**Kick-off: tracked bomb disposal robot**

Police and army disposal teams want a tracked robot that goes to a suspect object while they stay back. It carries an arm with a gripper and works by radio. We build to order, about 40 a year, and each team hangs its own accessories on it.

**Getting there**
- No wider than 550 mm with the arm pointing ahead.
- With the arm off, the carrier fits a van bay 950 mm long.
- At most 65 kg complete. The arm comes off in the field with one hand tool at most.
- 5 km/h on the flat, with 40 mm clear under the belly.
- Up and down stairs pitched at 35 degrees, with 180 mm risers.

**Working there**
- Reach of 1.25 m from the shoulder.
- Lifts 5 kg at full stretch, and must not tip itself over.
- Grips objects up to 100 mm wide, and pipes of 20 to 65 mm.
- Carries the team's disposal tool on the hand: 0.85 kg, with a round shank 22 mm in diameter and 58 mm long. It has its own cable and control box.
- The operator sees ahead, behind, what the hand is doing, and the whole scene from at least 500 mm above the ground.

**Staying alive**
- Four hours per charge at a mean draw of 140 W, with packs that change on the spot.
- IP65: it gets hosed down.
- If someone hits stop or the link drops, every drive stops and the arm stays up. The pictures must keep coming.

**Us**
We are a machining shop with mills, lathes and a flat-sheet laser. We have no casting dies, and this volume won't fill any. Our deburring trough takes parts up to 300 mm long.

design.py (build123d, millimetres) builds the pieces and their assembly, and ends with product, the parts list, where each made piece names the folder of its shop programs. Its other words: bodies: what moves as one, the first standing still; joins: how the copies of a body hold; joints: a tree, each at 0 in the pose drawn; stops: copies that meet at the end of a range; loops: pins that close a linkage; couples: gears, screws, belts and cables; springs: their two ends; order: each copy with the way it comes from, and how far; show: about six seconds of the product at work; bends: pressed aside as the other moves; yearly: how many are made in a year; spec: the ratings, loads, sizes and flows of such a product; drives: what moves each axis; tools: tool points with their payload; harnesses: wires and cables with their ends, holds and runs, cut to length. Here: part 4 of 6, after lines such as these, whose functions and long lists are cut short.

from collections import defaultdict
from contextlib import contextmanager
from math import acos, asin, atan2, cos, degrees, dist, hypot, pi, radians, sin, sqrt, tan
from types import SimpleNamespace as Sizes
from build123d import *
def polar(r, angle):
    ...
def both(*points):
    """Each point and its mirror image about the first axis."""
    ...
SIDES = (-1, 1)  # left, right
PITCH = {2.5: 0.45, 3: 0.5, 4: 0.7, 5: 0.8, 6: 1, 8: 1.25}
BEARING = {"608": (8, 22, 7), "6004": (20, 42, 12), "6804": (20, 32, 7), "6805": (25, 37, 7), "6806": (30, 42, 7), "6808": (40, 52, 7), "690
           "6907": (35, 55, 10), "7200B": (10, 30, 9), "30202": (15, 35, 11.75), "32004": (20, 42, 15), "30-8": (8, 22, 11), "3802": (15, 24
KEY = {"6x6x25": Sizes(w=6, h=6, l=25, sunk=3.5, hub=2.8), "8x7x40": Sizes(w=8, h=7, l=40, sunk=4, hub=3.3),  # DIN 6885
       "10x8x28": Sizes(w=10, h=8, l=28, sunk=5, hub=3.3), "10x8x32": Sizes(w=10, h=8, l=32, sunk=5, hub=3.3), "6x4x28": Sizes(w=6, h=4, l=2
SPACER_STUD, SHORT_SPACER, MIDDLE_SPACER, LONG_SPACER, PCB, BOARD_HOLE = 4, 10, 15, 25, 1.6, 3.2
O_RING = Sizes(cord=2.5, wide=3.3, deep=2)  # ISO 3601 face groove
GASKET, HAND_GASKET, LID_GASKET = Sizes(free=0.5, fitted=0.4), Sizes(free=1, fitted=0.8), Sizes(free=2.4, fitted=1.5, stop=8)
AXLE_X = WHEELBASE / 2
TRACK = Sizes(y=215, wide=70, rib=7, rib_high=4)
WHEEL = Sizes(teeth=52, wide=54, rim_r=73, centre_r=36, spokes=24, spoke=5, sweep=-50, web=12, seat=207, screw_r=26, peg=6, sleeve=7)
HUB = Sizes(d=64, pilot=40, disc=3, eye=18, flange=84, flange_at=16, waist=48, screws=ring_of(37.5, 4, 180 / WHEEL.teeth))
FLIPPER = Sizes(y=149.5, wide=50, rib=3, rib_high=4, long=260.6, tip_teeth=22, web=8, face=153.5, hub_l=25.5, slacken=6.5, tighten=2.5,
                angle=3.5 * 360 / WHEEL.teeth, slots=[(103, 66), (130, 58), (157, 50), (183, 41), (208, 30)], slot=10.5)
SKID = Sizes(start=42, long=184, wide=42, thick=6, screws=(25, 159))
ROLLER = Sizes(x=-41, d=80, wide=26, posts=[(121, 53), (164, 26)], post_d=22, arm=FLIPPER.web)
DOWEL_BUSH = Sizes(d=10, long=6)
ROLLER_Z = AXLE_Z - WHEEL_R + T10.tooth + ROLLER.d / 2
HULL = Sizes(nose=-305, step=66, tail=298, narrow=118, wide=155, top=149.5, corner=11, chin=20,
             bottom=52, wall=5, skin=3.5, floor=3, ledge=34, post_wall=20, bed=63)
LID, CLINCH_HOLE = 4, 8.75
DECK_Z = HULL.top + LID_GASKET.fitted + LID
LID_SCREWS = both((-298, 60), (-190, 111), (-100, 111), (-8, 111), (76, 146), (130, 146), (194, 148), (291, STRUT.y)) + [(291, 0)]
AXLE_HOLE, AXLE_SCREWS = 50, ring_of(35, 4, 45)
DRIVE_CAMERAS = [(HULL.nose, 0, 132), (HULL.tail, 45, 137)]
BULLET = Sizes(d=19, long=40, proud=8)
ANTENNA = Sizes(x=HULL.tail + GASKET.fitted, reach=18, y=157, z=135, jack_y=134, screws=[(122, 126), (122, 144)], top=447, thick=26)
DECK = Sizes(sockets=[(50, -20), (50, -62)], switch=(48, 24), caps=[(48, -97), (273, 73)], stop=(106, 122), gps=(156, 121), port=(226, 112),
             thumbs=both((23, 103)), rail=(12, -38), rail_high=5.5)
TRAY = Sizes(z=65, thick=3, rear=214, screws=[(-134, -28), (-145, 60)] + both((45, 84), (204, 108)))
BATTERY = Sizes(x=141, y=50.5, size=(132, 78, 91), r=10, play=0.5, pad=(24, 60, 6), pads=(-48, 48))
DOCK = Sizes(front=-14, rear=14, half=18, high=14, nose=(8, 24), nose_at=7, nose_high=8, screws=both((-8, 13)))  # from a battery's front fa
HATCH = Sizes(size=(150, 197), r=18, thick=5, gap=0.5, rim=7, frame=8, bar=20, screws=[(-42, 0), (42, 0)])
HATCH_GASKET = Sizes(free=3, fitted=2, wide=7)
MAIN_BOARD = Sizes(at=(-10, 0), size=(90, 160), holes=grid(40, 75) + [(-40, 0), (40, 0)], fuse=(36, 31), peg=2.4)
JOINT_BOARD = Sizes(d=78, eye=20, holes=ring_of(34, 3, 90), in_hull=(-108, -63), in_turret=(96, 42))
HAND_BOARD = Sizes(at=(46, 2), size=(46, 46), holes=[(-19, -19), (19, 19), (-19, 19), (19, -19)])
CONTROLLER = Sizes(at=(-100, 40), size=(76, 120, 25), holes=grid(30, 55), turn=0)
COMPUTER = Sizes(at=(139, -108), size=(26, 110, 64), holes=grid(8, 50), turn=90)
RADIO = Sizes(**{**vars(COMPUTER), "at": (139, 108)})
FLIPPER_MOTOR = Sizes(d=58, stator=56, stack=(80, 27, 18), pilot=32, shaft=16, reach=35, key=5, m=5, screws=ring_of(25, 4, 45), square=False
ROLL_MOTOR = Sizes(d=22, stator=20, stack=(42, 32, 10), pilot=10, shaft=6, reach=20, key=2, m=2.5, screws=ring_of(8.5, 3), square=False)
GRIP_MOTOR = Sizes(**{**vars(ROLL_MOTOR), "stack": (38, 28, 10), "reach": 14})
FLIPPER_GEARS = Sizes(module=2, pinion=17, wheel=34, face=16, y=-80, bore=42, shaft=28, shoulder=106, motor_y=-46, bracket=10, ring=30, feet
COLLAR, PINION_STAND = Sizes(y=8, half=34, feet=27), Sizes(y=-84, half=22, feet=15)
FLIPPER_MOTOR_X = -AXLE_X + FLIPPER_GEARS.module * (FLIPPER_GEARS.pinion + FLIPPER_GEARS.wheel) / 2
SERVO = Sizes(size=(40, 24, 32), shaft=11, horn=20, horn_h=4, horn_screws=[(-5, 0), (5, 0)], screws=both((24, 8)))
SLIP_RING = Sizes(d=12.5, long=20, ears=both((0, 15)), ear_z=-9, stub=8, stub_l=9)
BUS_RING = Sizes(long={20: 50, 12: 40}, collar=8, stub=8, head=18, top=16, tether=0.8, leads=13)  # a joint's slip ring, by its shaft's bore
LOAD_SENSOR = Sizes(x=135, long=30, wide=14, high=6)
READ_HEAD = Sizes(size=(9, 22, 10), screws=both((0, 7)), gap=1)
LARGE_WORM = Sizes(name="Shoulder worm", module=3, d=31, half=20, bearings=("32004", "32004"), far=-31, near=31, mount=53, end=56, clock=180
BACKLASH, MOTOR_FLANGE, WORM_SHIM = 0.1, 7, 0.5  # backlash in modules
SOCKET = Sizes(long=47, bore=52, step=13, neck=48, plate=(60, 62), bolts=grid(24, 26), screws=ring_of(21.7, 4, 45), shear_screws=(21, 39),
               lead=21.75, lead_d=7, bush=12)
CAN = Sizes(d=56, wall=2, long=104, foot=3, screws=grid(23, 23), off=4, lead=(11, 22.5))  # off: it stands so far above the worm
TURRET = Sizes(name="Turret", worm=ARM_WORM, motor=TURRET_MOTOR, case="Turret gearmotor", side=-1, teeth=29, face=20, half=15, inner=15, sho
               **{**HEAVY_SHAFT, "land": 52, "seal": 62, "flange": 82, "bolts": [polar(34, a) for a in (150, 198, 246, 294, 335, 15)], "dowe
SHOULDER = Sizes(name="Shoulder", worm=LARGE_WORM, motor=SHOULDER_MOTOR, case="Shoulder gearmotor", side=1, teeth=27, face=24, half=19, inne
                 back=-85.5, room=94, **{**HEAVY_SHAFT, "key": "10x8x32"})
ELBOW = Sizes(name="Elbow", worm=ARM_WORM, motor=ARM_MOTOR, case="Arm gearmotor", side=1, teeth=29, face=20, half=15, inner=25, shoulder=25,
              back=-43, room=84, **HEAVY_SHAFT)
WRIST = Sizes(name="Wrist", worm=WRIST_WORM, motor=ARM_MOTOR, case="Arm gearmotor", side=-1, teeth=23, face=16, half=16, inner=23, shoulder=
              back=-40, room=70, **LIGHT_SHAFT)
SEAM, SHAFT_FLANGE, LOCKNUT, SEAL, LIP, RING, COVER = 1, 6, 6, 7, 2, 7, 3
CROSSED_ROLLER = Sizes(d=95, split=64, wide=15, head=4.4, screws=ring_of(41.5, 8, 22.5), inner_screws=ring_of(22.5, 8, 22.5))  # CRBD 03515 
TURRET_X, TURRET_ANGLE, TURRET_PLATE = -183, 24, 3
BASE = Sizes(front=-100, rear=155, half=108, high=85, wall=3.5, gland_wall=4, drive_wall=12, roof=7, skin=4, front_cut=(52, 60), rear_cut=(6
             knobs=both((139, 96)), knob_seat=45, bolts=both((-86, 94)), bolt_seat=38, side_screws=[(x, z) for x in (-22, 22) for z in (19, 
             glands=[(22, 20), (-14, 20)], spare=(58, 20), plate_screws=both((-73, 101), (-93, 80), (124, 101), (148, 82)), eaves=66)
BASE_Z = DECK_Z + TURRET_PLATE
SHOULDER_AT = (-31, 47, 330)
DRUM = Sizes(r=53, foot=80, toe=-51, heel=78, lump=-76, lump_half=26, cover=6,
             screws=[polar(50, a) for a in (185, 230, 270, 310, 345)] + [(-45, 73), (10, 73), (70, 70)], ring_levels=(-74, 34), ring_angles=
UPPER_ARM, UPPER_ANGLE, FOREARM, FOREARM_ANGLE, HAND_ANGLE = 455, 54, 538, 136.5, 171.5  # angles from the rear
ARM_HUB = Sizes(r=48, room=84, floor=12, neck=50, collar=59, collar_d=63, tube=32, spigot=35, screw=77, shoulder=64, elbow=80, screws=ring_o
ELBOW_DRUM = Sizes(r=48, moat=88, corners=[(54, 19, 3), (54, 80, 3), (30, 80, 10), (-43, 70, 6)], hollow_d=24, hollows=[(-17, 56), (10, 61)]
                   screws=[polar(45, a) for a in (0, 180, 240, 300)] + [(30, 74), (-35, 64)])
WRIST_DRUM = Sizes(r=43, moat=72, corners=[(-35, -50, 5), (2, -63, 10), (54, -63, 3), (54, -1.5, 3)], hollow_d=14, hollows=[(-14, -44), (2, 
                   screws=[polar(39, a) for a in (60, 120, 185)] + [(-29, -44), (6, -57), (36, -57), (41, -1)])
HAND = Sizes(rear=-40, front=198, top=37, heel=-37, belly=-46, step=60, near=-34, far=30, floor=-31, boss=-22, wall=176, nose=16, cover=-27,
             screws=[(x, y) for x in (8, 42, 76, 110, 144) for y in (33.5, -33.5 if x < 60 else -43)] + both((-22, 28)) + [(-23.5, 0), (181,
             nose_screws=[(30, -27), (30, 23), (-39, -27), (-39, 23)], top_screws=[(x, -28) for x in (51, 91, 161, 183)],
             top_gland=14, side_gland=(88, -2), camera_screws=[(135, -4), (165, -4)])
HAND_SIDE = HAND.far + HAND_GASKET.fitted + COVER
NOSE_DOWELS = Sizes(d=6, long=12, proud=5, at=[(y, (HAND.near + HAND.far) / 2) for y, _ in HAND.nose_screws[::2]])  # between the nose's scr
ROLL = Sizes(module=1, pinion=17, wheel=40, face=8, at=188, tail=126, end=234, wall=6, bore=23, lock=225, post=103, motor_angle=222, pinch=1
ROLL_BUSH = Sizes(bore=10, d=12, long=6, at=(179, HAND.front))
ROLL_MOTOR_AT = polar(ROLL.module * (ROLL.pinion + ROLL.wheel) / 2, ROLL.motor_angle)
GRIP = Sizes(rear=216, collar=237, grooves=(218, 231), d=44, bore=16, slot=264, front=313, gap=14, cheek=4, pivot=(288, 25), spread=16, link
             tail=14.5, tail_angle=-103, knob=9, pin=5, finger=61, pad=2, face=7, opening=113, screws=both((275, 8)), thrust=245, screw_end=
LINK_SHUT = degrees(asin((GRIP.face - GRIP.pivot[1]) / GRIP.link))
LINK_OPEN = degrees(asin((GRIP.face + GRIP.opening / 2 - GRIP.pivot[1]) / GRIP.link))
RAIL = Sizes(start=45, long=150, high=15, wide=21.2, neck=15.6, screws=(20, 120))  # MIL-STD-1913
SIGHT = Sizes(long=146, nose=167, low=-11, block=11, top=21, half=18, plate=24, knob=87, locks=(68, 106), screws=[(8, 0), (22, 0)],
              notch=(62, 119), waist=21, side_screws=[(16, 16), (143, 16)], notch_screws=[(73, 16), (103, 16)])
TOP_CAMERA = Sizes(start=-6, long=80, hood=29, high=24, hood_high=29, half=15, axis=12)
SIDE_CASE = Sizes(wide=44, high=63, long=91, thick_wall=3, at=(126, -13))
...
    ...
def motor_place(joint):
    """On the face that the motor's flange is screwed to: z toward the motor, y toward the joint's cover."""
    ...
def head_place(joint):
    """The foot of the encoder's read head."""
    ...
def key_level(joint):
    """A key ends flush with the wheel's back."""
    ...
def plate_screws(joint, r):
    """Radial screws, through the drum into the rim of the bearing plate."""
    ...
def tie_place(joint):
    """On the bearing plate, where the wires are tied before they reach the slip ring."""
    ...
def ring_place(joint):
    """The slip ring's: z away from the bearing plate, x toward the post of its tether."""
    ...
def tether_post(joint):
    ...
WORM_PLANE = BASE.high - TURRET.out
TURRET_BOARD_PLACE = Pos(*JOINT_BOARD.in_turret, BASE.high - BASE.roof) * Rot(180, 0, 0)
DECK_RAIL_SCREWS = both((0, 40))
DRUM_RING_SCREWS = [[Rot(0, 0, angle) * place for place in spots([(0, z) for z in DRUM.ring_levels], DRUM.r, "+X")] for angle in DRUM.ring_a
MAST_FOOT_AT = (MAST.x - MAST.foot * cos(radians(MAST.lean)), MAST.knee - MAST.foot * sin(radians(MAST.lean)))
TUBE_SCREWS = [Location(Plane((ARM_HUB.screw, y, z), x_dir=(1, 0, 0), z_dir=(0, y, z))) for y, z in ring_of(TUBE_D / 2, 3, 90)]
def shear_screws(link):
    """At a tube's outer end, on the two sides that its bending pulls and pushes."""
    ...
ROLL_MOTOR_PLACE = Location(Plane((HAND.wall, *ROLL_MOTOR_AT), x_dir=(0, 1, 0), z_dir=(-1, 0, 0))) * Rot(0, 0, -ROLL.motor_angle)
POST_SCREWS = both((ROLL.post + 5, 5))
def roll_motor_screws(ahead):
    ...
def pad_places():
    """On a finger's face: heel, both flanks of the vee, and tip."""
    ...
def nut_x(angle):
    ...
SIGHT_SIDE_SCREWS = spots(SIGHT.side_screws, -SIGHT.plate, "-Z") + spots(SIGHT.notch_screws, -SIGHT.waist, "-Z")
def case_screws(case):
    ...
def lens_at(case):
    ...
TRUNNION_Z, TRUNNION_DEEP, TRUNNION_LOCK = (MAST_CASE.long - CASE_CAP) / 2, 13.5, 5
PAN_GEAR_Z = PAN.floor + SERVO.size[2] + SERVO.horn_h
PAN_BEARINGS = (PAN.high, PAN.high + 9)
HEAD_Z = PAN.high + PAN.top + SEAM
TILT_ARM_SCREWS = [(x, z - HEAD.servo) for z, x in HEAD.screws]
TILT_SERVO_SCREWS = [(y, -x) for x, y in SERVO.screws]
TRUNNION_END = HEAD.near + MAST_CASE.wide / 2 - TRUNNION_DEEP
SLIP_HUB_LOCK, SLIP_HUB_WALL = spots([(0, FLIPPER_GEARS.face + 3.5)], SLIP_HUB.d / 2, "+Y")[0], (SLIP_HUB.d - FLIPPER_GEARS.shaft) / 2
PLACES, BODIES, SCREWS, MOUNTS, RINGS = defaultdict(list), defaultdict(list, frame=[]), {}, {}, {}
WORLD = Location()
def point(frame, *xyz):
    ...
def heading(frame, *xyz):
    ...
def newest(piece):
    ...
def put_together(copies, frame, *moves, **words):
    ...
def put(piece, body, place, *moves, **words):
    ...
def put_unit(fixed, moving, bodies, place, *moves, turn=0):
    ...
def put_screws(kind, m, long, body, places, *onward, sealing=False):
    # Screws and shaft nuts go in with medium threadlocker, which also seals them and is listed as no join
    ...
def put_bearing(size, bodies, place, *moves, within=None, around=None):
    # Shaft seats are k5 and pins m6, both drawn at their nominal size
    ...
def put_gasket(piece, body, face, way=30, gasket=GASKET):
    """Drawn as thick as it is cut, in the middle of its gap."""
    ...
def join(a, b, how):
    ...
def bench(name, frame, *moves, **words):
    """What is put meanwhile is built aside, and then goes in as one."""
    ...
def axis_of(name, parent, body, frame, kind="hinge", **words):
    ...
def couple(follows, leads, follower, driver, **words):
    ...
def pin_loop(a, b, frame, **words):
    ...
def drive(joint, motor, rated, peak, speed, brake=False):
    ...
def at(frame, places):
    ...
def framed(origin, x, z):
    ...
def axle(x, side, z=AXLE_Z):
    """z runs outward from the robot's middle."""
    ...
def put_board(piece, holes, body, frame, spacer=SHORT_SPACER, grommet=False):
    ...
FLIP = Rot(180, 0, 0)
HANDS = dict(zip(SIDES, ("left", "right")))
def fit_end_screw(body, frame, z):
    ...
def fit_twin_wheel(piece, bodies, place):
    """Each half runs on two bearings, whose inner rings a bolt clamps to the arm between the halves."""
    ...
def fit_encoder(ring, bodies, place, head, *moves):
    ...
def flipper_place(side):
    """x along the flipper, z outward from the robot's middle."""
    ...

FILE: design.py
def fit_flipper_drive():
    g, shaft, bodies = FLIPPER_GEARS, flipper_place(1), ("frame", "flippers")
    with bench("slip hub", WORLD, 120):
        put("Slip hub", "flippers", shaft * up(g.y), 30)
        wheel = put("Flipper gear", "flippers", axle(-AXLE_X, 1) * up(g.y), -40)
        put("Slip hub nut", "flippers", shaft * up(g.y), -30)
    with bench("flipper shaft", shaft, 360):
        put("Flipper shaft", "flippers", shaft, 30)
        put("Key 8x7x40", "flippers", shaft * Pos(g.shaft / 2 - KEY["8x7x40"].sunk, 0, SLIP_KEY_Y), (20, 0, 0))
        put("Encoder ring 28x44", "flippers", shaft * up(g.ring - 2.5), 130)
        join("Encoder ring 28x44", "Flipper shaft", "glue")
    put_screws("Set", 4, 10, "flippers", [shaft * up(g.y) * SLIP_HUB_LOCK * up(10 - SLIP_HUB_WALL)])
    put("Read head", "frame", FLIPPER_HEAD_PLACE, 100)
    put_screws("Sunk", 3, 16, "frame", on(FLIPPER_HEAD_PLACE * up(READ_HEAD.size[2]), READ_HEAD.screws))
    for side in SIDES:
        wall = axle(-AXLE_X, side) * up(HULL.narrow)
        put("Axle O-ring", "frame", wall * up(-O_RING.deep / 2), 120)
        with bench(f"{HANDS[side]} flipper bearing", wall, 120):
            put("Flipper bearing housing", "frame", wall, 30)
            if side < 0:
                put(f"Shim 35x42x{FLIPPER_FLOAT}", "frame", wall * up(FLIPPER_BEARING_Z + BEARING["6905"][2]), -30)
            put_bearing("6905", bodies, wall * up(FLIPPER_BEARING_Z), -30, around="Flipper shaft")
            if side < 0:
                put(f"Shim 35x42x{FLIPPER_FLOAT}", "frame", wall * up(FLIPPER_BEARING_Z - FLIPPER_FLOAT), -30)
            put("Circlip 42", "frame", wall * up(FLIPPER_BEARING_Z - FLIPPER_FLOAT), -30)
            put("Seal 30x42", "frame", wall * up(8 - SEAL), 20)
            join("Seal 30x42", "Flipper bearing housing", "press")
        put_screws("Sunk", 5, 14, "frame", on(wall * up(8), AXLE_SCREWS), sealing=True)
        put("Shaft sleeve", "flippers", wall, 120)
    face = axle(FLIPPER_MOTOR_X, -1) * up(-g.motor_y)
    with bench("flipper motor", WORLD, (3 * g.module, 0, 0), 120):  # lowered behind the gear, then pushed forward into mesh
        put("Flipper motor bracket", "frame", face, 30)
        motor = put_unit("Flipper gearmotor", "Flipper gearmotor shaft", ("frame", "flipper pinion"), face * FLIP, 50, turn=180)
        put_screws("Cap", 5, 14, "frame", on(face * up(g.bracket - 5), FLIPPER_MOTOR.screws))
        with bench("flipper pinion", face, 50):
            pinion = put("Flipper pinion", "flipper pinion", face * Rot(0, 0, 180), 50)
            for z, way in zip(FLIPPER_PINION.bearings, SIDES):
                put_bearing("6805", ("frame", "flipper pinion"), face * up(z), way * 20, around="Flipper pinion")
        put("Flipper motor collar", "frame", face * up(g.motor_y - COLLAR.y), -100)
    put_together([("Pinion stand", "frame", face * up(FLIPPER_PINION.bearings[1]))], WORLD, (0, -8, 0), 120)
    put_screws("Sunk", 6, 20, "frame", spots(BED_SCREWS, HULL.bottom, "-Z"), sealing=True)
    # A full turn, from stowed to stowed; the arm must be slewed across the hull first only if they rise past 60 degrees
    axis_of("flippers", *bodies, shaft, range=[round(end - FLIPPER.angle) for end in (-180, 180)], after={"turret": 100 - TURRET_ANGLE})
    axis_of("flipper pinion", "frame", "flipper pinion", face * FLIP)
    couple("flipper pinion", "flippers", pinion, wheel, ratio=-g.wheel / g.pinion)
    drive("flippers", motor, 80, 130, 25, brake=True)


def fit_running_gear(side):
    hand, arm = HANDS[side], flipper_place(side)
    rear, front, idler = f"{hand} track", f"{hand} front wheel", f"{hand} root idler"
    tip_at, roller_at = arm * Pos(FLIPPER.long, 0, FLIPPER.y), axle(ROLLER.x, side, ROLLER_Z) * up(TRACK.y)
    hub, idler_at = axle(-AXLE_X, side) * up(HULL.wide), arm * up(FLIPPER_HUB_Y)
    with bench(f"{hand} flipper", arm, 110):
        put("Flipper frame", "flippers", arm * up(FLIPPER.face), 30)
        with bench(idler, arm, -30):
            root_idler = put("Root idler", idler, idler_at, 30)
            for z, way in zip(IDLER_BEARINGS, SIDES):
                put_bearing("6808", (idler, "flippers"), idler_at * up(z), way * 20, within="Root idler")
        tips = fit_twin_wheel("Tip pulley", (f"{hand} tip pulley", "flippers"), tip_at)
        for skid in (arm * up(FLIPPER.face) * skid_place(edge) for edge in SIDES):
            put("Flipper skid", "flippers", skid, 20)
            put_screws("Sunk", 4, 12, "flippers", [skid * Pos(x, 0, SKID.thick) for x in SKID.screws])
    put("Shim 20x28x1.5", "flippers", arm * up(FLIPPER.face), 70)
    with bench(f"{hand} front hub", hub, 70):
        put("Front hub", front, hub, 30)
        put_bearing("6004", (front, "flippers"), hub, -30, within="Front hub", around="Flipper shaft")
        put("Hub spacer", "flippers", hub, 70)
        put_bearing("6804", (front, "flippers"), hub * up(END_Z - BEARING["6804"][2]), 30, within="Front hub", around="Flipper shaft")
        root_pulley = put("Root pulley", front, hub * Rot(0, 0, 180 / WHEEL.teeth), -30)
        put_screws("Cap", 4, 16, front, at(hub, spots(HUB.screws, 6, "-Z")))
    fit_end_screw("flippers", hub, END_Z)
    # Belt and track are endless bands: each is wound on over a turning wheel with its axle slid toward the band's other end, and then tensioned.
    belt = put("Flipper belt", "flippers", arm * up(FLIPPER.y), in_place="wound")
    wheels = []
    for x, body in ((AXLE_X, rear), (-AXLE_X, front)):
        wheel = axle(x, side) * up(WHEEL.seat)
        wheels.append(put("Wheel", body, wheel, 50))
        put_together([("Wheel sleeve", body, place) for place in on(wheel, WHEEL_SCREWS)], wheel, 50)
        put("Hub disc", body, wheel * up(WHEEL.web), 40)
        put_screws("Button", 4, 25, body, on(wheel * up(WHEEL.web + HUB.disc), WHEEL_SCREWS))
    lever = axle(ROLLER.x, -1, ROLLER_Z) * up(-side * TRACK.y)
    posts = [axle(ROLLER.x + x, side, ROLLER_Z + z) * up(HULL.wide) for x, z in ROLLER.posts]
    with bench(f"{hand} roller bracket", roller_at, 70):
        put("Roller bracket", "frame", lever * up((side * (ROLLER.arm + POST_LONG) - POST_LONG) / 2), 30)
        for z, way in zip((0, POST_LONG), SIDES):
            for post in posts:
                put("Dowel bush", "frame", post * up(z - DOWEL_BUSH.long / 2), way * 20)
                join("Dowel bush", "Roller bracket", "press")
    with bench(f"{hand} roller", roller_at, 70):
        put("Roller arm", "frame", lever, 30)
        rollers = fit_twin_wheel("Roller", (f"{hand} roller", "frame"), roller_at)
    put_together([("Washer 6x17", "frame", post * up(POST_LONG + ROLLER.arm)) for post in posts], roller_at, 40)
    put_screws("Cap", 6, 80, "frame", [post * up(POST_LONG + ROLLER.arm + 3) for post in posts])
    track = put("Track", "frame", axle(-AXLE_X, side) * up(TRACK.y), in_place="wound")
    for followers, parent, place, leader, driver, band in (({front: wheels[1]}, "frame", axle(-AXLE_X, side) * up(TRACK.y), rear, wheels[0], track),
                                                           (rollers, "frame", roller_at, rear, wheels[0], track),
                                                           (tips, "flippers", tip_at, front, root_pulley, belt),
                                                           ({idler: root_idler}, "flippers", idler_at, front, root_pulley, belt)):
        for name, wheel in followers.items():
            axis_of(name, parent, name, place * (FLIP if side > 0 else WORLD))
            couple(name, leader, wheel, driver, belt=band)


def fit_antenna(side):
    base = Pos(ANTENNA.x, side * ANTENNA.y, ANTENNA.z) * (FLIP if side > 0 else WORLD)
    put_gasket("Antenna gasket", "frame", base * Location(Plane.YZ) * up(-GASKET.fitted))
    put("Antenna base", "frame", base, (40, 0, 0))
    put_screws("Cap", 4, 10, "frame", spots([(side * y, z) for y, z in ANTENNA.screws], ANTENNA.x + 5, "+X"), sealing=True)
    put("Antenna", "frame", Pos(ANTENNA.x + ANTENNA.reach, side * ANTENNA.y, ANTENNA.z + ANTENNA.thick / 2), 30)


TRAY_TOP = TRAY.z + TRAY.thick
CONTROLLER_TOP = TRAY_TOP + CONTROLLER.size[2]


def fit_unit(piece, unit):
    place = up(TRAY_TOP) * unit_place(unit)
    put(piece, "frame", place, 100)
    put_screws("Button", 3, 5, "frame", on(place * up(2), unit.holes))


def fit_tray():
    for (x, y, z), way in zip(DRIVE_CAMERAS, ("-X", "+X")):
        put("Bullet camera", "frame", spots([(y, z)], x, way)[0] * up(BULLET.proud if x < 0 else 3 * BULLET.proud), 50)
        join("Bullet camera", "Hull", "glue")
    put("Tray", "frame", up(TRAY.z), (-4.5, 0, 0), 120)
    put_screws("Button", 5, 10, "frame", spots(TRAY.screws, TRAY_TOP))
    put_together([("Braking resistor", "frame", DUMP_PLACE)], WORLD, (0, 20, 0), 100)
    put_screws("Sunk", 4, 10, "frame", DUMP_SCREWS, sealing=True)
    for piece, unit in (("Track controller", CONTROLLER), ("Computer", COMPUTER), ("Radio", RADIO)):
        fit_unit(piece, unit)
    for dock in (battery * DOCK_PLACE for battery in BATTERY_PLACES):
        put("Battery dock", "frame", dock, 100)
        put_screws("Cap", 3, 10, "frame", on(dock * up(6), DOCK.screws))
    put_board("Main board", MAIN_BOARD.holes, "frame", Pos(*MAIN_BOARD.at, TRAY_TOP))
    put_board("Joint board", JOINT_BOARD.holes, "frame", up(TRAY_TOP) * HULL_BOARD_PLACE)


def fit_batteries():
    """With two screws out and the hatch off, each battery lifts out by its strap while the robot stands."""
    hatch = Pos(BATTERY.x, 0, DECK_Z - HATCH.thick)
    put_together([("Battery", "frame", place) for place in BATTERY_PLACES], WORLD, 120)
    put_gasket("Hatch gasket", "frame", hatch * up(-HATCH_GASKET.fitted), 30, HATCH_GASKET)
    with bench("battery hatch", WORLD, 40):
        put("Battery hatch", "frame", hatch, 30)
        for place in at(hatch, spots(both(*[(x, BATTERY.y) for x in BATTERY.pads]), 0, "-Z")):
            put("Battery pad", "frame", place, 30)
            join("Battery pad", "Battery hatch", "glue")
    put_screws("Sunk", 6, 12, "frame", on(hatch * up(HATCH.thick), HATCH.screws), sealing=True)


def fit_lid():
    put_gasket("Lid gasket", "frame", up(HULL.top), 60, LID_GASKET)
    with bench("lid", WORLD, 320):
        put("Lid", "frame", up(DECK_Z - LID), 30)
        put("Hatch frame", "frame", Pos(BATTERY.x, 0, DECK_Z - LID), -30)
        join("Hatch frame", "Lid", "glue")
        for place in spots(CLINCH_NUTS, DECK_Z - LID, "-Z"):
            put("Clinch nut M6", "frame", place, 20)
            join("Clinch nut M6", "Lid", "press")  # clinched: the sheet flows into its groove
        for piece, points in (("Data socket", DECK.sockets[:1]), ("Power socket", DECK.sockets[1:]), ("Vent plug", DECK.caps), ("Main switch", [DECK.switch]),
                              ("Stop guard", [DECK.stop]), ("Stop button", [DECK.stop]), ("GPS antenna", [DECK.gps]), ("Port cover", [DECK.port])):
            put_together([(piece, "frame", place) for place in spots(points, DECK_Z)], WORLD, 40)
    put_screws("Sunk", 4, 12, "frame", spots(LID_SCREWS, DECK_Z))


# ---------------------------------------------------------------- arm
def output(frame, joint, turn):
    return frame * Rot(0, 0, turn) * up(joint.out + SEAM)


def next_joint(hub, link, joint):
    return hub * framed((link, -joint.side * centres(joint), ARM_HUB.tube), "-X", "-Z")


SHOULDER_TURN, ELBOW_TURN, WRIST_TURN = -UPPER_ANGLE, FOREARM_ANGLE - UPPER_ANGLE - 180, FOREARM_ANGLE + 180 - HAND_ANGLE
BASE_FRAME = Pos(TURRET_X, 0, BASE_Z)
TURRET_FRAME = BASE_FRAME * up(WORM_PLANE)
ARM_FRAME = Pos(TURRET_X, 0, 0) * Rot(0, 0, TURRET_ANGLE)
SHOULDER_FRAME = ARM_FRAME * framed(SHOULDER_AT, "+X", "+Y")
SHOULDER_BOARD_PLACE = SHOULDER_FRAME * up(-SHOULDER.inner) * Rot(0, 180, 0)
UPPER_FRAME = output(SHOULDER_FRAME, SHOULDER, SHOULDER_TURN)
ELBOW_FRAME = next_joint(UPPER_FRAME, UPPER_ARM, ELBOW)
FOREARM_FRAME = output(ELBOW_FRAME, ELBOW, ELBOW_TURN)
WRIST_FRAME = next_joint(FOREARM_FRAME, FOREARM, WRIST)
HAND_FRAME = output(WRIST_FRAME, WRIST, WRIST_TURN) * up(-HAND.near)
ROLL_FRAME = HAND_FRAME * Location(Plane.YZ)
SIDE_CASE_FRAME = HAND_FRAME * framed((*SIDE_CASE.at, HAND.near - SIDE_CASE.wide / 2), "+Z", "+X")
RAIL_FRAME = HAND_FRAME * Pos(RAIL.start, HAND.top + RAIL.high, 0)
FOOT_FRAME = ARM_FRAME * framed((MAST_FOOT_AT[0], MAST.face, MAST_FOOT_AT[1]), "+X", "-Y") * Rot(0, 0, MAST.lean)
MAST_FRAME = ARM_FRAME * Pos(MAST.x, MAST.face - MAST.foot_thick / 2, 0)
PAN_FRAME = MAST_FRAME * up(PAN.z)
HEAD_FRAME = PAN_FRAME * Rot(0, 0, PAN.angle) * up(HEAD_Z)
TILT_ARM_FRAME = HEAD_FRAME * framed((0, HEAD.near, HEAD.servo), "+X", "-Y")
TILT_FRAME = TILT_ARM_FRAME * Pos(0, TILT.centres, 0)
TILT_TIE_PLACE = framed((0, TILT.centres / 2, TILT.wall), "+Y", "+Z")
MAST_CASE_FRAME = TILT_FRAME * framed((TRUNNION_Z, 0, HEAD.near), "+Z", "-X")


def worm_axis(joint, frame):
    return frame * motor_place(joint) * up(-joint.worm.mount)


def fit_worm_bearing(joint, frame, parent, housing):
    size = joint.worm.bearings[0]
    put_bearing(size, (parent, f"{joint.name.lower()} worm"), worm_axis(joint, frame) * up(joint.worm.far) * FLIP, -120, within=housing)


def fit_worm(joint, frame, turn, parent):
    """The near bearing is pressed onto the worm on the bench. The worm is screwed into mesh and slides into the far one; the gearmotor follows."""
    worm, name, axis, face = joint.worm, f"{joint.name.lower()} worm", worm_axis(joint, frame), frame * motor_place(joint)
    spin, clock, near = joint.side * joint.teeth * turn, worm.clock, worm.bearings[1]
    with bench(name, axis, 110, lead=pi * worm.module, at=point(axis, 0, 0, 0)):
        put(worm.name, name, axis * Rot(0, 0, spin), 30)
        put_bearing(near, (parent, name), axis * up(worm.near), 40, around=worm.name)
    flange, shim, lead_at = ("Shoulder motor flange", "35x42", CAN.lead) if worm is LARGE_WORM else ("Motor flange", "25x35", (0, SOCKET.lead))
    put(f"Shim {shim}x{WORM_SHIM}", parent, axis * up(worm.near + BEARING[near][2]), 30)
    with bench(f"{joint.name.lower()} motor", face, 40):
        put(flange, parent, face, 30)
        if joint is not TURRET:
            put("Lead bush", parent, face * Pos(*lead_at, MOTOR_FLANGE - SOCKET.bush), 30)
            join("Lead bush", flange, "glue")
        motor = put_unit(joint.case, joint.case + " shaft", (parent, name), face * up(MOTOR_FLANGE) * Rot(0, 0, clock), 60, turn=spin - clock)
        put_screws("Cap", 3, 10, parent, at(face, spots(joint.motor.screws, 3.5, "-Z")), 20)
    if worm is LARGE_WORM:
        can = face * Pos(CAN.off, 0, MOTOR_FLANGE)
        put("Shoulder motor can", parent, can, 110)
        put_screws("Cap", 4, 16, parent, on(can * up(CAN.foot), CAN.screws))
    else:
        put_screws("Cap", 4, 16, parent, on(face * up(MOTOR_FLANGE), SOCKET.screws))
    return motor, newest(worm.name)


def fit_locknut(joint, frame, turn, bodies):
    nut, ring = f"Shaft nut M{joint.d}", f"Encoder ring {joint.nut}x{joint.nut + 6}"
    place = frame * Rot(0, 0, turn) * up(-joint.inner - LOCKNUT)
    put(nut, bodies[1], place, -70)
    fit_encoder(ring, bodies, place, frame * head_place(joint), -70)
    join(ring, nut, "glue")


def fit_bus_ring(joint, frame, bodies):
    """The bus crosses the joint on a slip ring, so that no wire twists."""
    piece, post = f"Slip ring {joint.bore}", frame * tether_post(joint)
    put(f"Spacer M3x{SHORT_SPACER}", bodies[0], post, 70)
    head, barrel = put_unit(f"{piece} head", f"{piece} barrel", bodies, frame * ring_place(joint), 110)
    join(f"{piece} barrel", f"{joint.name} shaft", "glue")
    put_screws("Button", 3, 6, bodies[0], [post * up(SHORT_SPACER + BUS_RING.tether)])
    RINGS[joint.name] = Sizes(head=head, barrel=barrel, place=frame * ring_place(joint))


def worm_axes(joint, frame, bodies, motor, worm, travel, *rating):
    name = joint.name.lower()
    axis_of(name, *bodies, frame, range=travel)
    axis_of(f"{name} worm", bodies[0], f"{name} worm", worm_axis(joint, frame))
    couple(f"{name} worm", name, worm, newest(f"{joint.worm.name} wheel"), ratio=joint.side * joint.teeth)
    drive(name, motor, *rating)


def fit_key(joint, shaft, body):
    key = KEY[joint.key]
    put(f"Key {joint.key}", body, shaft * Pos(joint.d / 2 - key.sunk, 0, key_level(joint)), (key.sunk + 0.1, 0, 0), -110)


def fit_dowels(joint, shaft, body):
    for place in on(shaft * up(joint.out + SEAM), joint.dowels):
        put(f"Pin {joint.dowel}x{2 * SHAFT_FLANGE}", body, place, 20)
        join(f"Pin {joint.dowel}x{2 * SHAFT_FLANGE}", f"{joint.name} shaft", "press")


def fit_seal(joint, frame, body, housing):
    put(f"Seal {joint.land}x{joint.seal}", body, frame * up(joint.out - SEAL), 20)
    join(f"Seal {joint.land}x{joint.seal}", housing, "press")


def fit_pitch_joint(joint, shape, frame, turn, bodies, travel, *rating):
    (parent, child), housing, shaft = bodies, f"{joint.name} housing", frame * Rot(0, 0, turn)
    wide = BEARING[joint.bearing][2]
    put(housing, parent, frame, 30)
    fit_worm_bearing(joint, frame, parent, housing)
    put_bearing(joint.bearing, bodies, frame * up(joint.shoulder - wide), 30, within=housing)
    fit_seal(joint, frame, parent, housing)
    put(f"{joint.name} shaft", child, shaft, 100)
    join(f"Bearing {joint.bearing} inner", f"{joint.name} shaft", "press")
    fit_dowels(joint, shaft, child)
    for z in reversed(range(joint.half, joint.shoulder - wide, RING)):
        put("Spacer ring", child, shaft * up(z), -130)
    fit_key(joint, shaft, child)
    put(f"{joint.worm.name} wheel", child, shaft, -120)
    with bench(f"{joint.name.lower()} bearing plate", frame, -90):
        put(f"{joint.name} bearing plate", parent, frame, 30)
        put_bearing(joint.bearing, bodies, frame * up(-joint.inner), -20, within=f"{joint.name} bearing plate", around=f"{joint.name} shaft")
    for place in at(frame, plate_screws(joint, shape.r)):
        put_screws("Sunk", 3, 14 if joint is WRIST else 12, parent, [place])
    fit_locknut(joint, frame, turn, bodies)
    fit_bus_ring(joint, frame, bodies)
    if joint is not SHOULDER:
        MOUNTS[joint.name] = put("Tie mount", parent, frame * tie_place(joint), 40)
        join("Tie mount", f"{joint.name} bearing plate", "glue")
    worm_axes(joint, frame, bodies, *fit_worm(joint, frame, turn, parent), travel, *rating)


def fit_turret():
    frame, shaft, bodies = TURRET_FRAME, TURRET_FRAME * Rot(0, 0, TURRET_ANGLE), ("frame", "turret")
    put("Turret base", "frame", BASE_FRAME, 30)
    for piece, points in (("Gland M12", BASE.glands[:1]), ("Gland M16", BASE.glands[1:]), ("Blanking plug", [BASE.spare])):
        put_together([(piece, "frame", place) for place in at(BASE_FRAME, spots(points, BASE.rear, "+X"))], WORLD, (30, 0, 0))
    fit_seal(TURRET, frame, "frame", "Turret base")
    ring = frame * up(TURRET.shoulder - CROSSED_ROLLER.wide)
    put_unit("Turret bearing outer", "Turret bearing inner", bodies, ring, -90, turn=TURRET_ANGLE)
    put_screws("Cap", 4, 16, "frame", at(ring, spots(CROSSED_ROLLER.screws, CROSSED_ROLLER.head, "-Z")))
    with bench("shoulder", WORLD, 90):
        fit_pitch_joint(SHOULDER, DRUM, SHOULDER_FRAME, SHOULDER_TURN, ("turret", "upper arm"), [UPPER_ANGLE - 195, UPPER_ANGLE], 185, 225, 14, True)
        put_board("Joint board", JOINT_BOARD.holes, "turret", SHOULDER_BOARD_PLACE, MIDDLE_SPACER)
        with bench("turret shaft", shaft, -30):
            put("Turret shaft", "turret", shaft, 30)
            fit_dowels(TURRET, shaft, "turret")
        put_screws("Sunk", TURRET.m, 16, "turret", at(shaft, spots(TURRET.bolts, TURRET.out + SEAM, "-Z")))
    put_screws("Cap", 4, 20, "turret", at(ring * Rot(0, 0, TURRET_ANGLE), spots(CROSSED_ROLLER.inner_screws, CROSSED_ROLLER.head, "-Z")), 40)
    put("Spacer ring", "turret", frame * up(TURRET.half), -70)
    fit_key(TURRET, shaft, "turret")
    with bench("turret drive", frame, -90):
        put("Turret worm block", "frame", frame, 30)
        fit_worm_bearing(TURRET, frame, "frame", "Turret worm block")
        put(f"{TURRET.worm.name} wheel", "turret", shaft, 50)
        motor, worm = fit_worm(TURRET, frame, TURRET_ANGLE, "frame")
    put_screws("Sunk", 5, 20, "frame", at(BASE_FRAME, spots(BASE.side_screws, -BASE.half, "-Y")), sealing=True)
    worm_axes(TURRET, frame, bodies, motor, worm, [-150 - TURRET_ANGLE, 150 - TURRET_ANGLE], 108, 140, 16.5)
    fit_locknut(TURRET, frame, TURRET_ANGLE, bodies)
    fit_bus_ring(TURRET, frame, bodies)
    put_board("Joint board", JOINT_BOARD.holes, "frame", BASE_FRAME * TURRET_BOARD_PLACE)
    wire_turret()
    plate = BASE_FRAME * up(-TURRET_PLATE)
    put("Turret plate", "frame", plate, -30)
    put_screws("Sunk", 3, 10, "frame", at(plate, spots(BASE.plate_screws, 0, "-Z")))
    put("Deck rail", "frame", Pos(*DECK.rail, BASE_Z), 30)
    put_screws("Button", 3, 8, "frame", spots(shifted(DECK_RAIL_SCREWS, DECK.rail), BASE_Z + DECK.rail_high))


def fit_arm_base():
    with bench("turret", WORLD, 100):
        fit_turret()
    put_screws("Cap", 6, 50, "frame", at(BASE_FRAME, spots(BASE.bolts, BASE.bolt_seat)))
    put_together([("Knob screw", "frame", place) for place in at(BASE_FRAME, spots(BASE.knobs, BASE.knob_seat))], WORLD, 90)
    put_together([("Thumb screw", "frame", place) for place in spots(DECK.thumbs, BASE_Z)], WORLD, 30)
    put_together([(piece, "frame", place) for piece, place in zip(("Data plug", "Power plug"), spots(DECK.sockets, DECK_Z + 10))], WORLD, 30)


def fit_link(hub, tube, body, frame, link, far_end):
    axis = frame * up(ARM_HUB.tube)
    put(hub, body, frame, 30)
    put_screws("Cap", ELBOW.m, 12, body, on(frame * up(ARM_HUB.floor), ELBOW.bolts))
    put_board("Joint board", JOINT_BOARD.holes, body, frame * up(ARM_HUB.floor) * Rot(0, 0, 120), grommet=True)
    with bench(f"{body} tube", axis, (50, 0, 0)):
        put(tube, body, axis, 30)
        put("Tube flange", body, far_end, -60)
        join("Tube flange", tube, "glue")
        for places in shear_screws(link):
            put_screws("Button", 4, 6, body, at(axis, places))
        if link == UPPER_ARM:
            put("Load sensor", body, axis * Pos(LOAD_SENSOR.x, 0), (0, -10, 0), (-120, 0, 0))
            join("Load sensor", tube, "glue")
    join(tube, hub, "glue")
    for place in at(axis, TUBE_SCREWS):
        put_screws("Button", 4, 8, body, [place])


def bolt_tube_flange(body):
    for side in SIDES:
        put_screws("Cap", 4, 16, body, on(PLACES["Tube flange"][-1] * up(MOTOR_FLANGE), [(x, y) for x, y in SOCKET.bolts if side * y > 0]), (0, side * 80, 0))


def fit_links():
    fit_link("Shoulder hub", "Upper arm tube", "upper arm", UPPER_FRAME, UPPER_ARM, ELBOW_FRAME * motor_place(ELBOW))
    with bench("elbow", UPPER_FRAME, (100, 0, 0)):
        bent = FOREARM_ANGLE - UPPER_ANGLE
        fit_pitch_joint(ELBOW, ELBOW_DRUM, ELBOW_FRAME, ELBOW_TURN, ("upper arm", "forearm"), [-105 - bent, 165 - bent], 108, 140, 16.5, True)
    bolt_tube_flange("upper arm")
    fit_link("Elbow hub", "Forearm tube", "forearm", FOREARM_FRAME, FOREARM, WRIST_FRAME * motor_place(WRIST))
    with bench("wrist", FOREARM_FRAME, (100, 0, 0)):
        bent = HAND_ANGLE - FOREARM_ANGLE
        fit_pitch_joint(WRIST, WRIST_DRUM, WRIST_FRAME, WRIST_TURN, ("forearm", "hand"), [bent - 125, bent + 125], 45, 60, 18, True)  # the driver limits the current
    bolt_tube_flange("forearm")


def fit_camera(name, case, body, frame):
    lens = frame * Pos(*lens_at(case)[0], 0)
    put(f"{name} camera case", body, frame, 30)
    put("Window", body, lens * up(case.long - 3), 20)
    join("Window", f"{name} camera case", "glue")
    with bench(f"{name.lower()} camera block", frame, -100):
        put(f"{name} camera cap", body, frame * up(-CASE_CAP), 30)
        if case is SIDE_CASE:
            put("Gland M8", body, lens * up(-CASE_CAP) * FLIP, 20)
        put("Zoom camera", body, lens, 30)
        put_screws("Button", 3, 10, body, at(lens, spots(ZOOM.screws, -CASE_CAP, "-Z")))
    put_screws("Button", 3, 10, body, at(frame, spots(case_screws(case), -CASE_CAP, "-Z")))

def fit_hand():
    hand, roll, bodies = HAND_FRAME, ROLL_FRAME, ("hand", "gripper")
    put("Hand housing", "hand", hand, 30)
    put_screws("Cap", WRIST.m, 12, "hand", on(hand * up(HAND.boss), WRIST.bolts))
    for place in at(hand, spots([(HAND.top_gland, 0)], HAND.top, "+Y") + spots([HAND.side_gland], HAND.near, "-Z")):
        put("Gland M8", "hand", place, 20)
    with bench("side camera", hand, -40):
        fit_camera("Side", SIDE_CASE, "hand", SIDE_CASE_FRAME)
    put_screws("Button", 3, 6, "hand", on(hand * up(HAND.floor), HAND.camera_screws))
    face = hand * ROLL_MOTOR_PLACE
    roll_motor = put_together([("Roll gearmotor", "hand", face), ("Roll gearmotor shaft", "roll pinion", face * Rot(0, 0, 180))], hand, (-ROLL_MOTOR.reach - 0.3, 0, 0), 80)
    put_screws("Cap", 2.5, 14, "hand", at(hand, roll_motor_screws(ROLL_BUSH.at[0] + ROLL_BUSH.long - HAND.wall)))
    put("Pinion bush", "hand", roll * Pos(*ROLL_MOTOR_AT, ROLL_BUSH.at[0]), 40)
    join("Pinion bush", "Hand housing", "press")
    put("Slip ring post", "hand", hand, 80)
    put_screws("Sunk", 3, 10, "hand", at(hand, spots(POST_SCREWS, HAND.near, "-Z")))
    put_bearing("6806", bodies, roll * up(ROLL.at - 2 - BEARING["6806"][2]), 40, within="Hand housing")
    pinion = put("Roll pinion", "roll pinion", roll * Pos(*ROLL_MOTOR_AT) * Rot(0, 0, ROLL.motor_angle + 180), 40)
    with bench("roll spindle", roll, 110):
        spindle = put("Roll spindle", "gripper", roll, 30)
        with bench("grip motor", roll, -130):  # the rotor's leads are soldered to the motor in the open
            grip_motor = put_unit("Grip gearmotor", "Grip gearmotor shaft", ("gripper", "grip screw"), roll * up(ROLL.end - ROLL.wall) * FLIP, 30)
            put("Spindle plug", "gripper", roll * up(ROLL.tail), -20)
            put_unit("Roll slip ring", "Roll slip ring rotor", bodies, roll * up(ROLL.tail - 4), -30)
        put_screws("Cap", 2.5, 8, "gripper", on(roll * up(ROLL.end - 3), GRIP_MOTOR.screws))
        put_screws("Set", 3, 10, "gripper", at(roll, spots([(0, ROLL.pinch)], SLIP_RING.stub / 2 + 10, "+Y")))
    join("Bearing 6806 inner", "Roll spindle", "press")
    nose, pin = roll * up(HAND.front), f"Pin {NOSE_DOWELS.d}x{NOSE_DOWELS.long}"
    for place in on(nose * up(NOSE_DOWELS.proud - NOSE_DOWELS.long), NOSE_DOWELS.at):
        put(pin, "hand", place, 20)
        join(pin, "Hand housing", "press")
    with bench("hand nose", roll, 50):
        put("Hand nose", "hand", nose, 30)
        put_bearing("6806", bodies, nose, -20, within="Hand nose", around="Roll spindle")
        put("Pinion bush", "hand", nose * Pos(*ROLL_MOTOR_AT), -20)
        join("Pinion bush", "Hand nose", "press")
        put("Seal 30x42", "hand", nose * up(HAND.nose - SEAL), 20)
        join("Seal 30x42", "Hand nose", "press")
    put_screws("Cap", 4, 12, "hand", on(nose * up(4), HAND.nose_screws))
    put_screws("Set", 3, 10, "hand", [hand * Pos(ROLL.post + 5, 0, SLIP_RING.d / 2 + 10)])
    put_board("Hand board", HAND_BOARD.holes, "hand", hand * Pos(*HAND_BOARD.at, HAND.boss))
    axis_of("roll", *bodies, roll * up(ROLL.at))
    axis_of("roll pinion", "hand", "roll pinion", face * FLIP)
    couple("roll pinion", "roll", pinion, spindle, ratio=-ROLL.wheel / ROLL.pinion)
    drive("roll", roll_motor, 9.5, 12, 60, brake=True)
    drive("grip", grip_motor, 0.9, 1.8, 1800)  # 310 N on each jaw at the peak


def fit_gripper():
    hand, roll, half = HAND_FRAME, ROLL_FRAME, GRIP.gap / 2 + GRIP.cheek
    shut, wide = (nut_x(angle) - nut_x(GRIP.angle) for angle in (LINK_SHUT, LINK_OPEN))
    swing = [LINK_SHUT - GRIP.angle, LINK_OPEN - GRIP.angle]

    def pins(places, body, piece):
        for place in places:
            put("Pin 5x22", body, place * up(-half), 40)
            join("Pin 5x22", piece, "press")

    axis_of("grip", "gripper", "grip screw", roll * up(GRIP.thrust) * FLIP, range=[round(x * 360 / PITCH[8]) for x in (shut, wide)])
    axis_of("grip nut", "gripper", "grip nut", roll * up(nut_x(GRIP.angle)), "slide", range=[shut, wide])
    with bench("gripper", roll, 40):
        put("Gripper body", "gripper", hand, 30)
        with bench("grip screw", roll, -100):
            screw = put("Grip screw", "grip screw", roll, 30)
            put_bearing("30-8", ("gripper", "grip screw"), roll * up(GRIP.thrust), 70, within="Gripper body", around="Grip screw")
            put("Lock nut M8", "grip screw", roll * up(GRIP.thrust + BEARING["30-8"][2]), 60)
        put("Circlip 22", "gripper", roll * up(GRIP.thrust), -40)
        for side in (hand, hand * FLIP):
            put("Gripper cheek", "gripper", side * up(GRIP.gap / 2), (60, 0, 0))
            put_screws("Cap", 4, 8, "gripper", on(side * up(GRIP.d / 2 - 6.8), GRIP.screws))
        nut = put("Grip nut", "grip nut", hand * Pos(nut_x(GRIP.angle), 0, 0), (50, 0, 0))
        for name, side in (("upper", hand), ("lower", hand * FLIP)):
            inner, outer, finger = f"{name} inner link", f"{name} outer link", f"{name} finger"
            roots = [side * Pos(*GRIP.pivot, 0) * Pos(0, y, 0) for y in (0, GRIP.spread)]
            ends = [root * Pos(*polar(GRIP.link, GRIP.angle), 0) for root in roots]
            for piece, body, root in zip(("Inner link", "Outer link"), (inner, outer), roots):
                put_together([(piece, body, root * Rot(0, 0, GRIP.angle))], side, (0, 50, 0))
                pins([root], "gripper", "Gripper cheek")
                axis_of(body, "gripper", body, root, range=swing)
            with bench(finger, side, (30, 0, 0)):
                put("Finger", finger, ends[0], 30)
                for place in at(ends[0] * framed((0, GRIP.pad - GRIP.face, 0), "+X", "-Y"), pad_places()):
                    put_together([("Finger pad", finger, place)], side, (0, -20, 0))
                    join("Finger pad", "Finger", "glue")
            pins(ends, finger, "Finger")
            axis_of(finger, inner, finger, ends[0] * FLIP, range=swing)
            pin_loop(outer, finger, ends[1])
            pin_loop("grip nut", inner, roots[0] * Pos(*polar(GRIP.tail, GRIP.tail_angle + GRIP.angle), 0), type="slot", along=heading(side, 0, 1, 0))
    for way, side in zip(("-Y", "+Y"), SIDES):
        put_screws("Button", 5, 8, "gripper", at(roll, spots([(0, ROLL.lock)], side * (GRIP.d / 2 - 1), way)))
    couple("grip nut", "grip", nut, screw, ratio=PITCH[8] / 360)


def fit_mast():
    pan, head, arm, bodies = PAN_FRAME, HEAD_FRAME, TILT_ARM_FRAME, ("turret", "pan head")
    fit_cover("Shoulder cover", "Shoulder gasket", "turret", SHOULDER_FRAME * up(SHOULDER.back), DRUM.screws, DRUM.cover, 12)
    put("Mast foot", "turret", FOOT_FRAME, 30)
    put_screws("Cap", 6, 30, "turret", on(FOOT_FRAME * up(MAST.foot_thick - 2), MAST.screws))
    put_together([("Mast", "turret", MAST_FRAME * up(MAST.knee))], FOOT_FRAME, (30, 0, 0))
    join("Mast", "Mast foot", "glue")
    with bench("pan base", pan, 40):
        servo, ring = pan * Pos(PAN.teeth, 0, PAN.floor + SERVO.size[2]), pan * up(PAN.floor + LONG_SPACER - SLIP_RING.ear_z)
        put("Pan base", "turret", pan, 30)
        pan_servo = put_unit("Servo", "Servo horn", ("turret", "pan pinion"), servo, 60)
        put_screws("Sunk", 3, 8, "turret", at(pan, spots(shifted(SERVO.screws, (PAN.teeth, 0)), 0, "-Z")))
        put_together([(f"Spacer M3x{LONG_SPACER}", "turret", place) for place in on(pan * up(PAN.floor), SLIP_RING.ears)], pan, 60)
        put_unit("Slip ring", "Slip ring rotor", bodies, ring, 40)
        put_screws("Button", 3, 6, "turret", on(ring * up(SLIP_RING.ear_z + 2), SLIP_RING.ears))
        pinion = put("Pan pinion", "pan pinion", servo * up(SERVO.horn_h), 30)
        put_screws("Sunk", 3, 8, "pan pinion", on(servo * up(SERVO.horn_h + PAN.face), SERVO.horn_screws))
    join("Mast", "Pan base", "glue")
    with bench("pan top", pan, 40):
        put("Pan top", "turret", pan * up(PAN.high), 30)
        put_bearing("6804", bodies, pan * up(PAN_BEARINGS[0]), -20, within="Pan top")
        spindle = put("Pan spindle", "pan head", head * up(PAN_GEAR_Z - HEAD_Z), -50)
        join("Bearing 6804 inner", "Pan spindle", "press")
        put_bearing("6804", bodies, pan * up(PAN_BEARINGS[1]), 30, within="Pan top", around="Pan spindle")
    join("Slip ring rotor", "Pan spindle", "glue")
    put_screws("Sunk", 3, 14, "turret", on(pan * up(PAN.high + PAN.top), PAN.screws))
    with bench("pan head", head, 40):
        put("Pan head", "pan head", head, 40)
        put("Pan seal", "pan head", head, -20)
        join("Pan seal", "Pan head", "press")
    put_screws("Set", 4, 16, "pan head", at(head, spots([(0, HEAD.lock)], HEAD.r - 1, "+X")))
    with bench("tilt arm", arm, 80):
        put("Tilt arm", "pan head", arm, 30)
        tilt_servo = put_unit("Servo", "Servo horn", ("pan head", "tilt pulley"), arm * Rot(0, 0, -90), -30, turn=90)
        put_screws("Cap", 3, 16, "pan head", on(arm * up(TILT.seat), TILT_SERVO_SCREWS))
        pulley = put("Tilt pulley", "tilt pulley", arm, 30)
        put_screws("Button", 3, 12, "tilt pulley", on(arm * up(TILT.wall + TILT.belt + 1), SERVO.horn_screws))
        put_bearing("3802", ("pan head", "mast camera"), TILT_FRAME * up(TILT.wall - BEARING["3802"][2]), 30, within="Tilt arm")
        trunnion = put("Tilt trunnion", "mast camera", TILT_FRAME, 40)
        join("Bearing 3802 inner", "Tilt trunnion", "press")
        put("Tilt seal", "pan head", TILT_FRAME * up(-TILT_BOSS.high), -20)
        join("Tilt seal", "Tilt arm", "press")
        MOUNTS["Tilt"] = put("Tie mount", "pan head", arm * TILT_TIE_PLACE, 30)
        join("Tie mount", "Tilt arm", "glue")
        belt = put("Tilt belt", "pan head", arm * up(TILT.wall + 0.7) * Rot(0, 0, 90), 30)
    put_screws("Cap", 3, 16, "pan head", on(arm * up(TILT.seat), TILT_ARM_SCREWS))
    put("Tilt cover", "pan head", arm * up(TILT.thick), 30)
    put_screws("Button", 3, 6, "pan head", on(arm * up(TILT.thick + TILT.cover), TILT_COVER_SCREWS))
    with bench("mast camera", arm, -18, (0, 80, 0)):
        fit_camera("Mast", MAST_CASE, "mast camera", MAST_CASE_FRAME)
    put_screws("Set", 4, 10, "mast camera", at(TILT_FRAME, spots([(0, TRUNNION_END + TRUNNION_LOCK)], -16.5, "-Y")))
    axis_of("pan", *bodies, head)
    axis_of("pan pinion", "turret", "pan pinion", servo)
    axis_of("tilt", "pan head", "mast camera", TILT_FRAME * FLIP, range=[-45, 90])
    axis_of("tilt pulley", "pan head", "tilt pulley", arm * FLIP)
    couple("pan pinion", "pan", pinion, spindle, ratio=-1)
    couple("tilt pulley", "tilt", pulley, trunnion, belt=belt)
    drive("pan", pan_servo, 1, 1.8, 90)
    drive("tilt", tilt_servo, 1, 1.8, 45)


def fit_cover(piece, gasket, body, face, screws, thick=COVER, long=8):
    """The face's z points into the housing. The gasket is coated on both sides with non-setting sealant, which shuts the seam between the screws."""
    place = face * up(-GASKET.fitted - thick)
    put_gasket(gasket, body, place * up(thick), -30)
    put(piece, body, place, -30)
    put_screws("Button", 3, long, body, at(place, spots(screws, 0, "-Z")))


def fit_covers():
    for places in DRUM_RING_SCREWS:  # they blank the tapped holes for accessories
        put_screws("Button", 3, 5, "turret", at(SHOULDER_FRAME, places))
    fit_cover("Hub cap", "Hub gasket", "upper arm", UPPER_FRAME * up(ARM_HUB.shoulder) * FLIP, ARM_HUB.screws)
    fit_cover("Elbow cover", "Elbow gasket", "upper arm", ELBOW_FRAME * up(ELBOW.back), ELBOW_DRUM.screws)
    fit_cover("Hub cap", "Hub gasket", "forearm", FOREARM_FRAME * up(ARM_HUB.elbow) * FLIP, ARM_HUB.screws)
    fit_cover("Wrist cover", "Wrist gasket", "forearm", WRIST_FRAME * up(WRIST.back), WRIST_DRUM.screws)
    put_gasket("Hand gasket", "hand", HAND_FRAME * up(HAND.far), gasket=HAND_GASKET)
    put("Hand cover", "hand", HAND_FRAME * up(HAND_SIDE - COVER), 30)
    put_screws("Button", 3, 8, "hand", on(HAND_FRAME * up(HAND_SIDE), HAND.screws))


def fit_top_camera():
    rail, case = RAIL_FRAME, RAIL_FRAME * Pos(0, SIGHT.top, 0)
    put("Rail", "hand", rail, (0, 30, 0))
    put_screws("Cap", 4, 12, "hand", at(rail, spots([(x, 0) for x in RAIL.screws], -9, "+Y")))
    with bench("top camera", rail, (160, 0, 0)):
        put("Sight mount", "hand", rail, 30)
        put("Top camera case", "hand", case, (0, 30, 0))
        put_screws("Cap", 3, 16, "hand", at(rail, spots(SIGHT.screws, 10, "-Y")))
        put("Bullet camera", "hand", case * spots([(TOP_CAMERA.axis, 0)], TOP_CAMERA.start + TOP_CAMERA.long - 4, "+X")[0], 60)
        join("Bullet camera", "Top camera case", "glue")
        put("Gland M8", "hand", case * spots([(TOP_CAMERA.axis, 0)], TOP_CAMERA.start, "-X")[0], 20)
    knob, *locks = at(rail, spots([(x, -3) for x in (SIGHT.knob, *SIGHT.locks)], -RAIL.wide / 2, "-Z"))
    put_screws("Button", 5, 8, "hand", [lock * up(8) for lock in locks])
    put("Rail knob", "hand", knob, 30)
    # Screws blank the tapped holes for accessories.
    put_screws("Button", 3, 6, "hand", at(rail, SIGHT_SIDE_SCREWS))
    put_screws("Button", 3, 4, "hand", at(HAND_FRAME, spots(HAND.top_screws, HAND.top, "+Y")))


def fit_tool():
    hand, pin = HAND_FRAME, f"Pin {TOOL.dowel}x{2 * SHAFT_FLANGE}"
    for place in on(hand * up(TOOL.seat - SHAFT_FLANGE), TOOL.dowels):
        put(pin, "hand", place, 20)
        join(pin, "Hand housing", "press")
    put("Tool block", "hand", hand, 30)
    put_screws("Cap", 6, 20, "hand", on(hand * up(TOOL.seat + TOOL.foot), TOOL.screws))
    for piece, x, way, side in (("Tool tube", TOOL.front, "+X", -1), ("Tool tail", TOOL.rear, "-X", 1)):
        put(piece, "hand", hand * spots([(TOOL.y, TOOL.z)], x, way)[0], 80)
        put_screws("Set", 5, 8, "hand", [hand * Pos(x + side * TOOL.deep / 2, TOOL.y, TOOL.z + TOOL.spigot / 2 + 8)])
    handle = hand * spots([(TOOL.pin_y, TOOL.z)], TOOL.rear, "-X")[0]
    put("Handle rod", "hand", handle, 30)
    put("Ball knob", "hand", handle * up(86), 30)


# Supply rails
#   VBAT    25.2 V, 30 A   two batteries, each through a 30 A fuse and an ideal diode, to the main switch; either pack can feed the whole robot
#                          A pack has seven cells in series: every 25.2 V rail stands at 29.4 V when it is full, and at 21 V when it is empty.
#   VMOT    25.2 V, 30 A   behind two relays in a row, precharged and read back after each; the stop button on the deck opens both coils, and so does
#                          the watchdog at the console's stop or a lost link; all spring brakes then close
#                          From 30.9 V a chopper turns what the drives give back into heat, up to 640 W, whether the relays are open or shut.
#   +24V    25.2 V, 10 A   from VMOT on AWG16: turret 4.4 A, shoulder 6.5 A, mast and brake 1 A; the controller slows the turret to keep the sum under 9.5 A
#   +24V_B  25.2 V, 10 A   from VMOT on AWG16, past turret and shoulder: elbow 4.4 A, wrist 2 A, roll 0.8 A, grip 1.6 A, brakes 0.5 A
#   +24V_C  25.2 V, 7.5 A  from VMOT on AWG18: flippers 4 A, and 6.5 A when their hub slips
#   +24V_F  25.2 V, 1.5 A  on each joint board: brake and mast; on the hand's, 2 A each for roll and grip
#   VLOGIC  25.2 V, 3 A    from the main switch: watchdog, relay coils, and the computer, which feeds each camera and its lamps over that camera's pair
#   +12V    12 V, 2 A      from VLOGIC: radio
#   +3V3    3.3 V, 1 A     on each board: controller, Hall sensors and encoder
# Loads
#   track motors, with Hall sensors and brakes    track controller    Left and Right track motor
#   flipper motor, brake and encoder              Joint board-1       Flipper motor, Flipper encoder
#   shoulder motor, brake and encoder             Joint board-2       Shoulder motor, Shoulder encoder
#   turret motor and encoder                      Joint board-3       Turret motor, Turret encoder
#   elbow motor, brake and encoder                Joint board-4       Elbow motor, Upper arm
#   wrist motor, brake and encoder                Joint board-5       Wrist motor, Forearm
#   roll motor with brake, grip motor             their own drivers   Roll motor; Grip feed, slip ring, Grip motor
#   pan and tilt servos                           Joint board-2       Mast, slip ring, Pan head
#   load sensor in the upper arm                  Joint board-4       Load sensor
#   stop button, braking resistor                 Main board          Stop button, Braking resistor
#   front and rear cameras                        a computer port each    Front camera, Rear camera
#   mast, side and top cameras                    a computer port each    Deck data, then a twisted pair each along the bus, point to point
#   the bought tool on the hand is no load: it comes with its own cable and control box
# The arm's bus crosses turret, shoulder, elbow and wrist on slip rings. Each of its two supplies has XT30 plugs of its own, and its pairs share a PHD.
VOLTS = 25.2
PAIRS = {"CAN": ["CANH", "CANL"], **{camera: [f"{camera}_P", f"{camera}_N"] for camera in ("MAST", "SIDE", "TOP", "FRONT", "REAR")}}
ARM_PAIRS, HAND_PAIRS = ["CAN", "MAST", "SIDE", "TOP"], ["CAN", "SIDE", "TOP"]
FEED_A, FEED_B, FEED_C = [["GND", net] for net in ("+24V", "+24V_B", "+24V_C")]
DECK_POWER, DATA_BUS = ["+24V", "+24V_B", "GND", "GND"], [net for name in ARM_PAIRS for net in PAIRS[name]]
DECK_PINS = {"feed": (3, 1), "feed_b": (4, 2)}
DRIVE_BUS, CAN_BUS, LOAD_NETS = ["+24V_F", "GND", *PAIRS["CAN"]], [*PAIRS["CAN"], "GND"], ["+3V3", "GND", "LOAD"]
MAST_BUS = DRIVE_BUS + PAIRS["MAST"]
MOTOR_NETS = ["U", "V", "W", "GND", "HALL1", "HALL2", "HALL3", "+3V3"]
BRAKED_NETS = MOTOR_NETS + ["+24V_F", "BRAKE_N"]
ENCODER_NETS = ["+3V3", "GND", "ENC_CLK", "ENC_DATA"]
COLOURS = defaultdict(lambda: "red", GND="black", CANH="yellow", CANL="green", U="brown", V="orange", W="grey", MAST_N="blue", SIDE_N="orange", TOP_N="brown",
                      FRONT_N="blue", REAR_N="blue", HALL1="yellow", HALL2="green", HALL3="blue", ENC_CLK="white", ENC_DATA="violet", BRAKE_N="violet",
                      LOAD="white", DUMP="white", TX_N="white", RX_P="green", RX_N="blue", **{plus: "white" for plus, _ in list(PAIRS.values())[1:]})
HEAVY, TRACTION, FEED, STRONG, POWER = ("AWG12 silicone", 30), ("AWG16 silicone", 17), ("AWG16 PTFE flex", 9.5), ("AWG18 PTFE", 6.5), ("AWG20 PTFE", 4.5)
LIGHT, SIGNAL, FINE, BRAKE = ("AWG24 PTFE", 1.6), ("AWG26 PTFE", 0.3), ("AWG28 PTFE", 0.15), ("AWG26 PTFE", 0.4)
DRIVE_SIZES, MOTOR_SIZES, STRONG_SIZES = [LIGHT] * 2 + [SIGNAL] * 4, [POWER] * 3 + [FINE] * 5 + [BRAKE] * 2, [STRONG] * 3 + [FINE] * 5 + [BRAKE] * 2
PHASE_CONTACTS = dict(amps=STRONG[1])  # Micro-Fit with its AWG18 terminals; two of the ten pins carry this at a time
ARM_BUNDLE, TURRET_BUNDLE, DATA_CABLE, POWER_CABLE, PAIR = 4.8, 6.2, 4.9, 7.7, 1.6  # a pair is two AWG28 PTFE wires of 0.8, twisted


def wire(net, a, b, size):
    return [net, a, b, f"{size[0]} {COLOURS[net]}", size[1]]


def wires(nets, sizes, a="a", b="b"):
    return [wire(net, f"{a}.{pin}", f"{b}.{pin}", size) for pin, (net, size) in enumerate(zip(nets, sizes), 1)]


def cores(nets, a_nets, b_nets):
    return [[net, str(a_nets.index(net) + 1), str(b_nets.index(net) + 1), COLOURS[net], SIGNAL[1]] for net in nets]
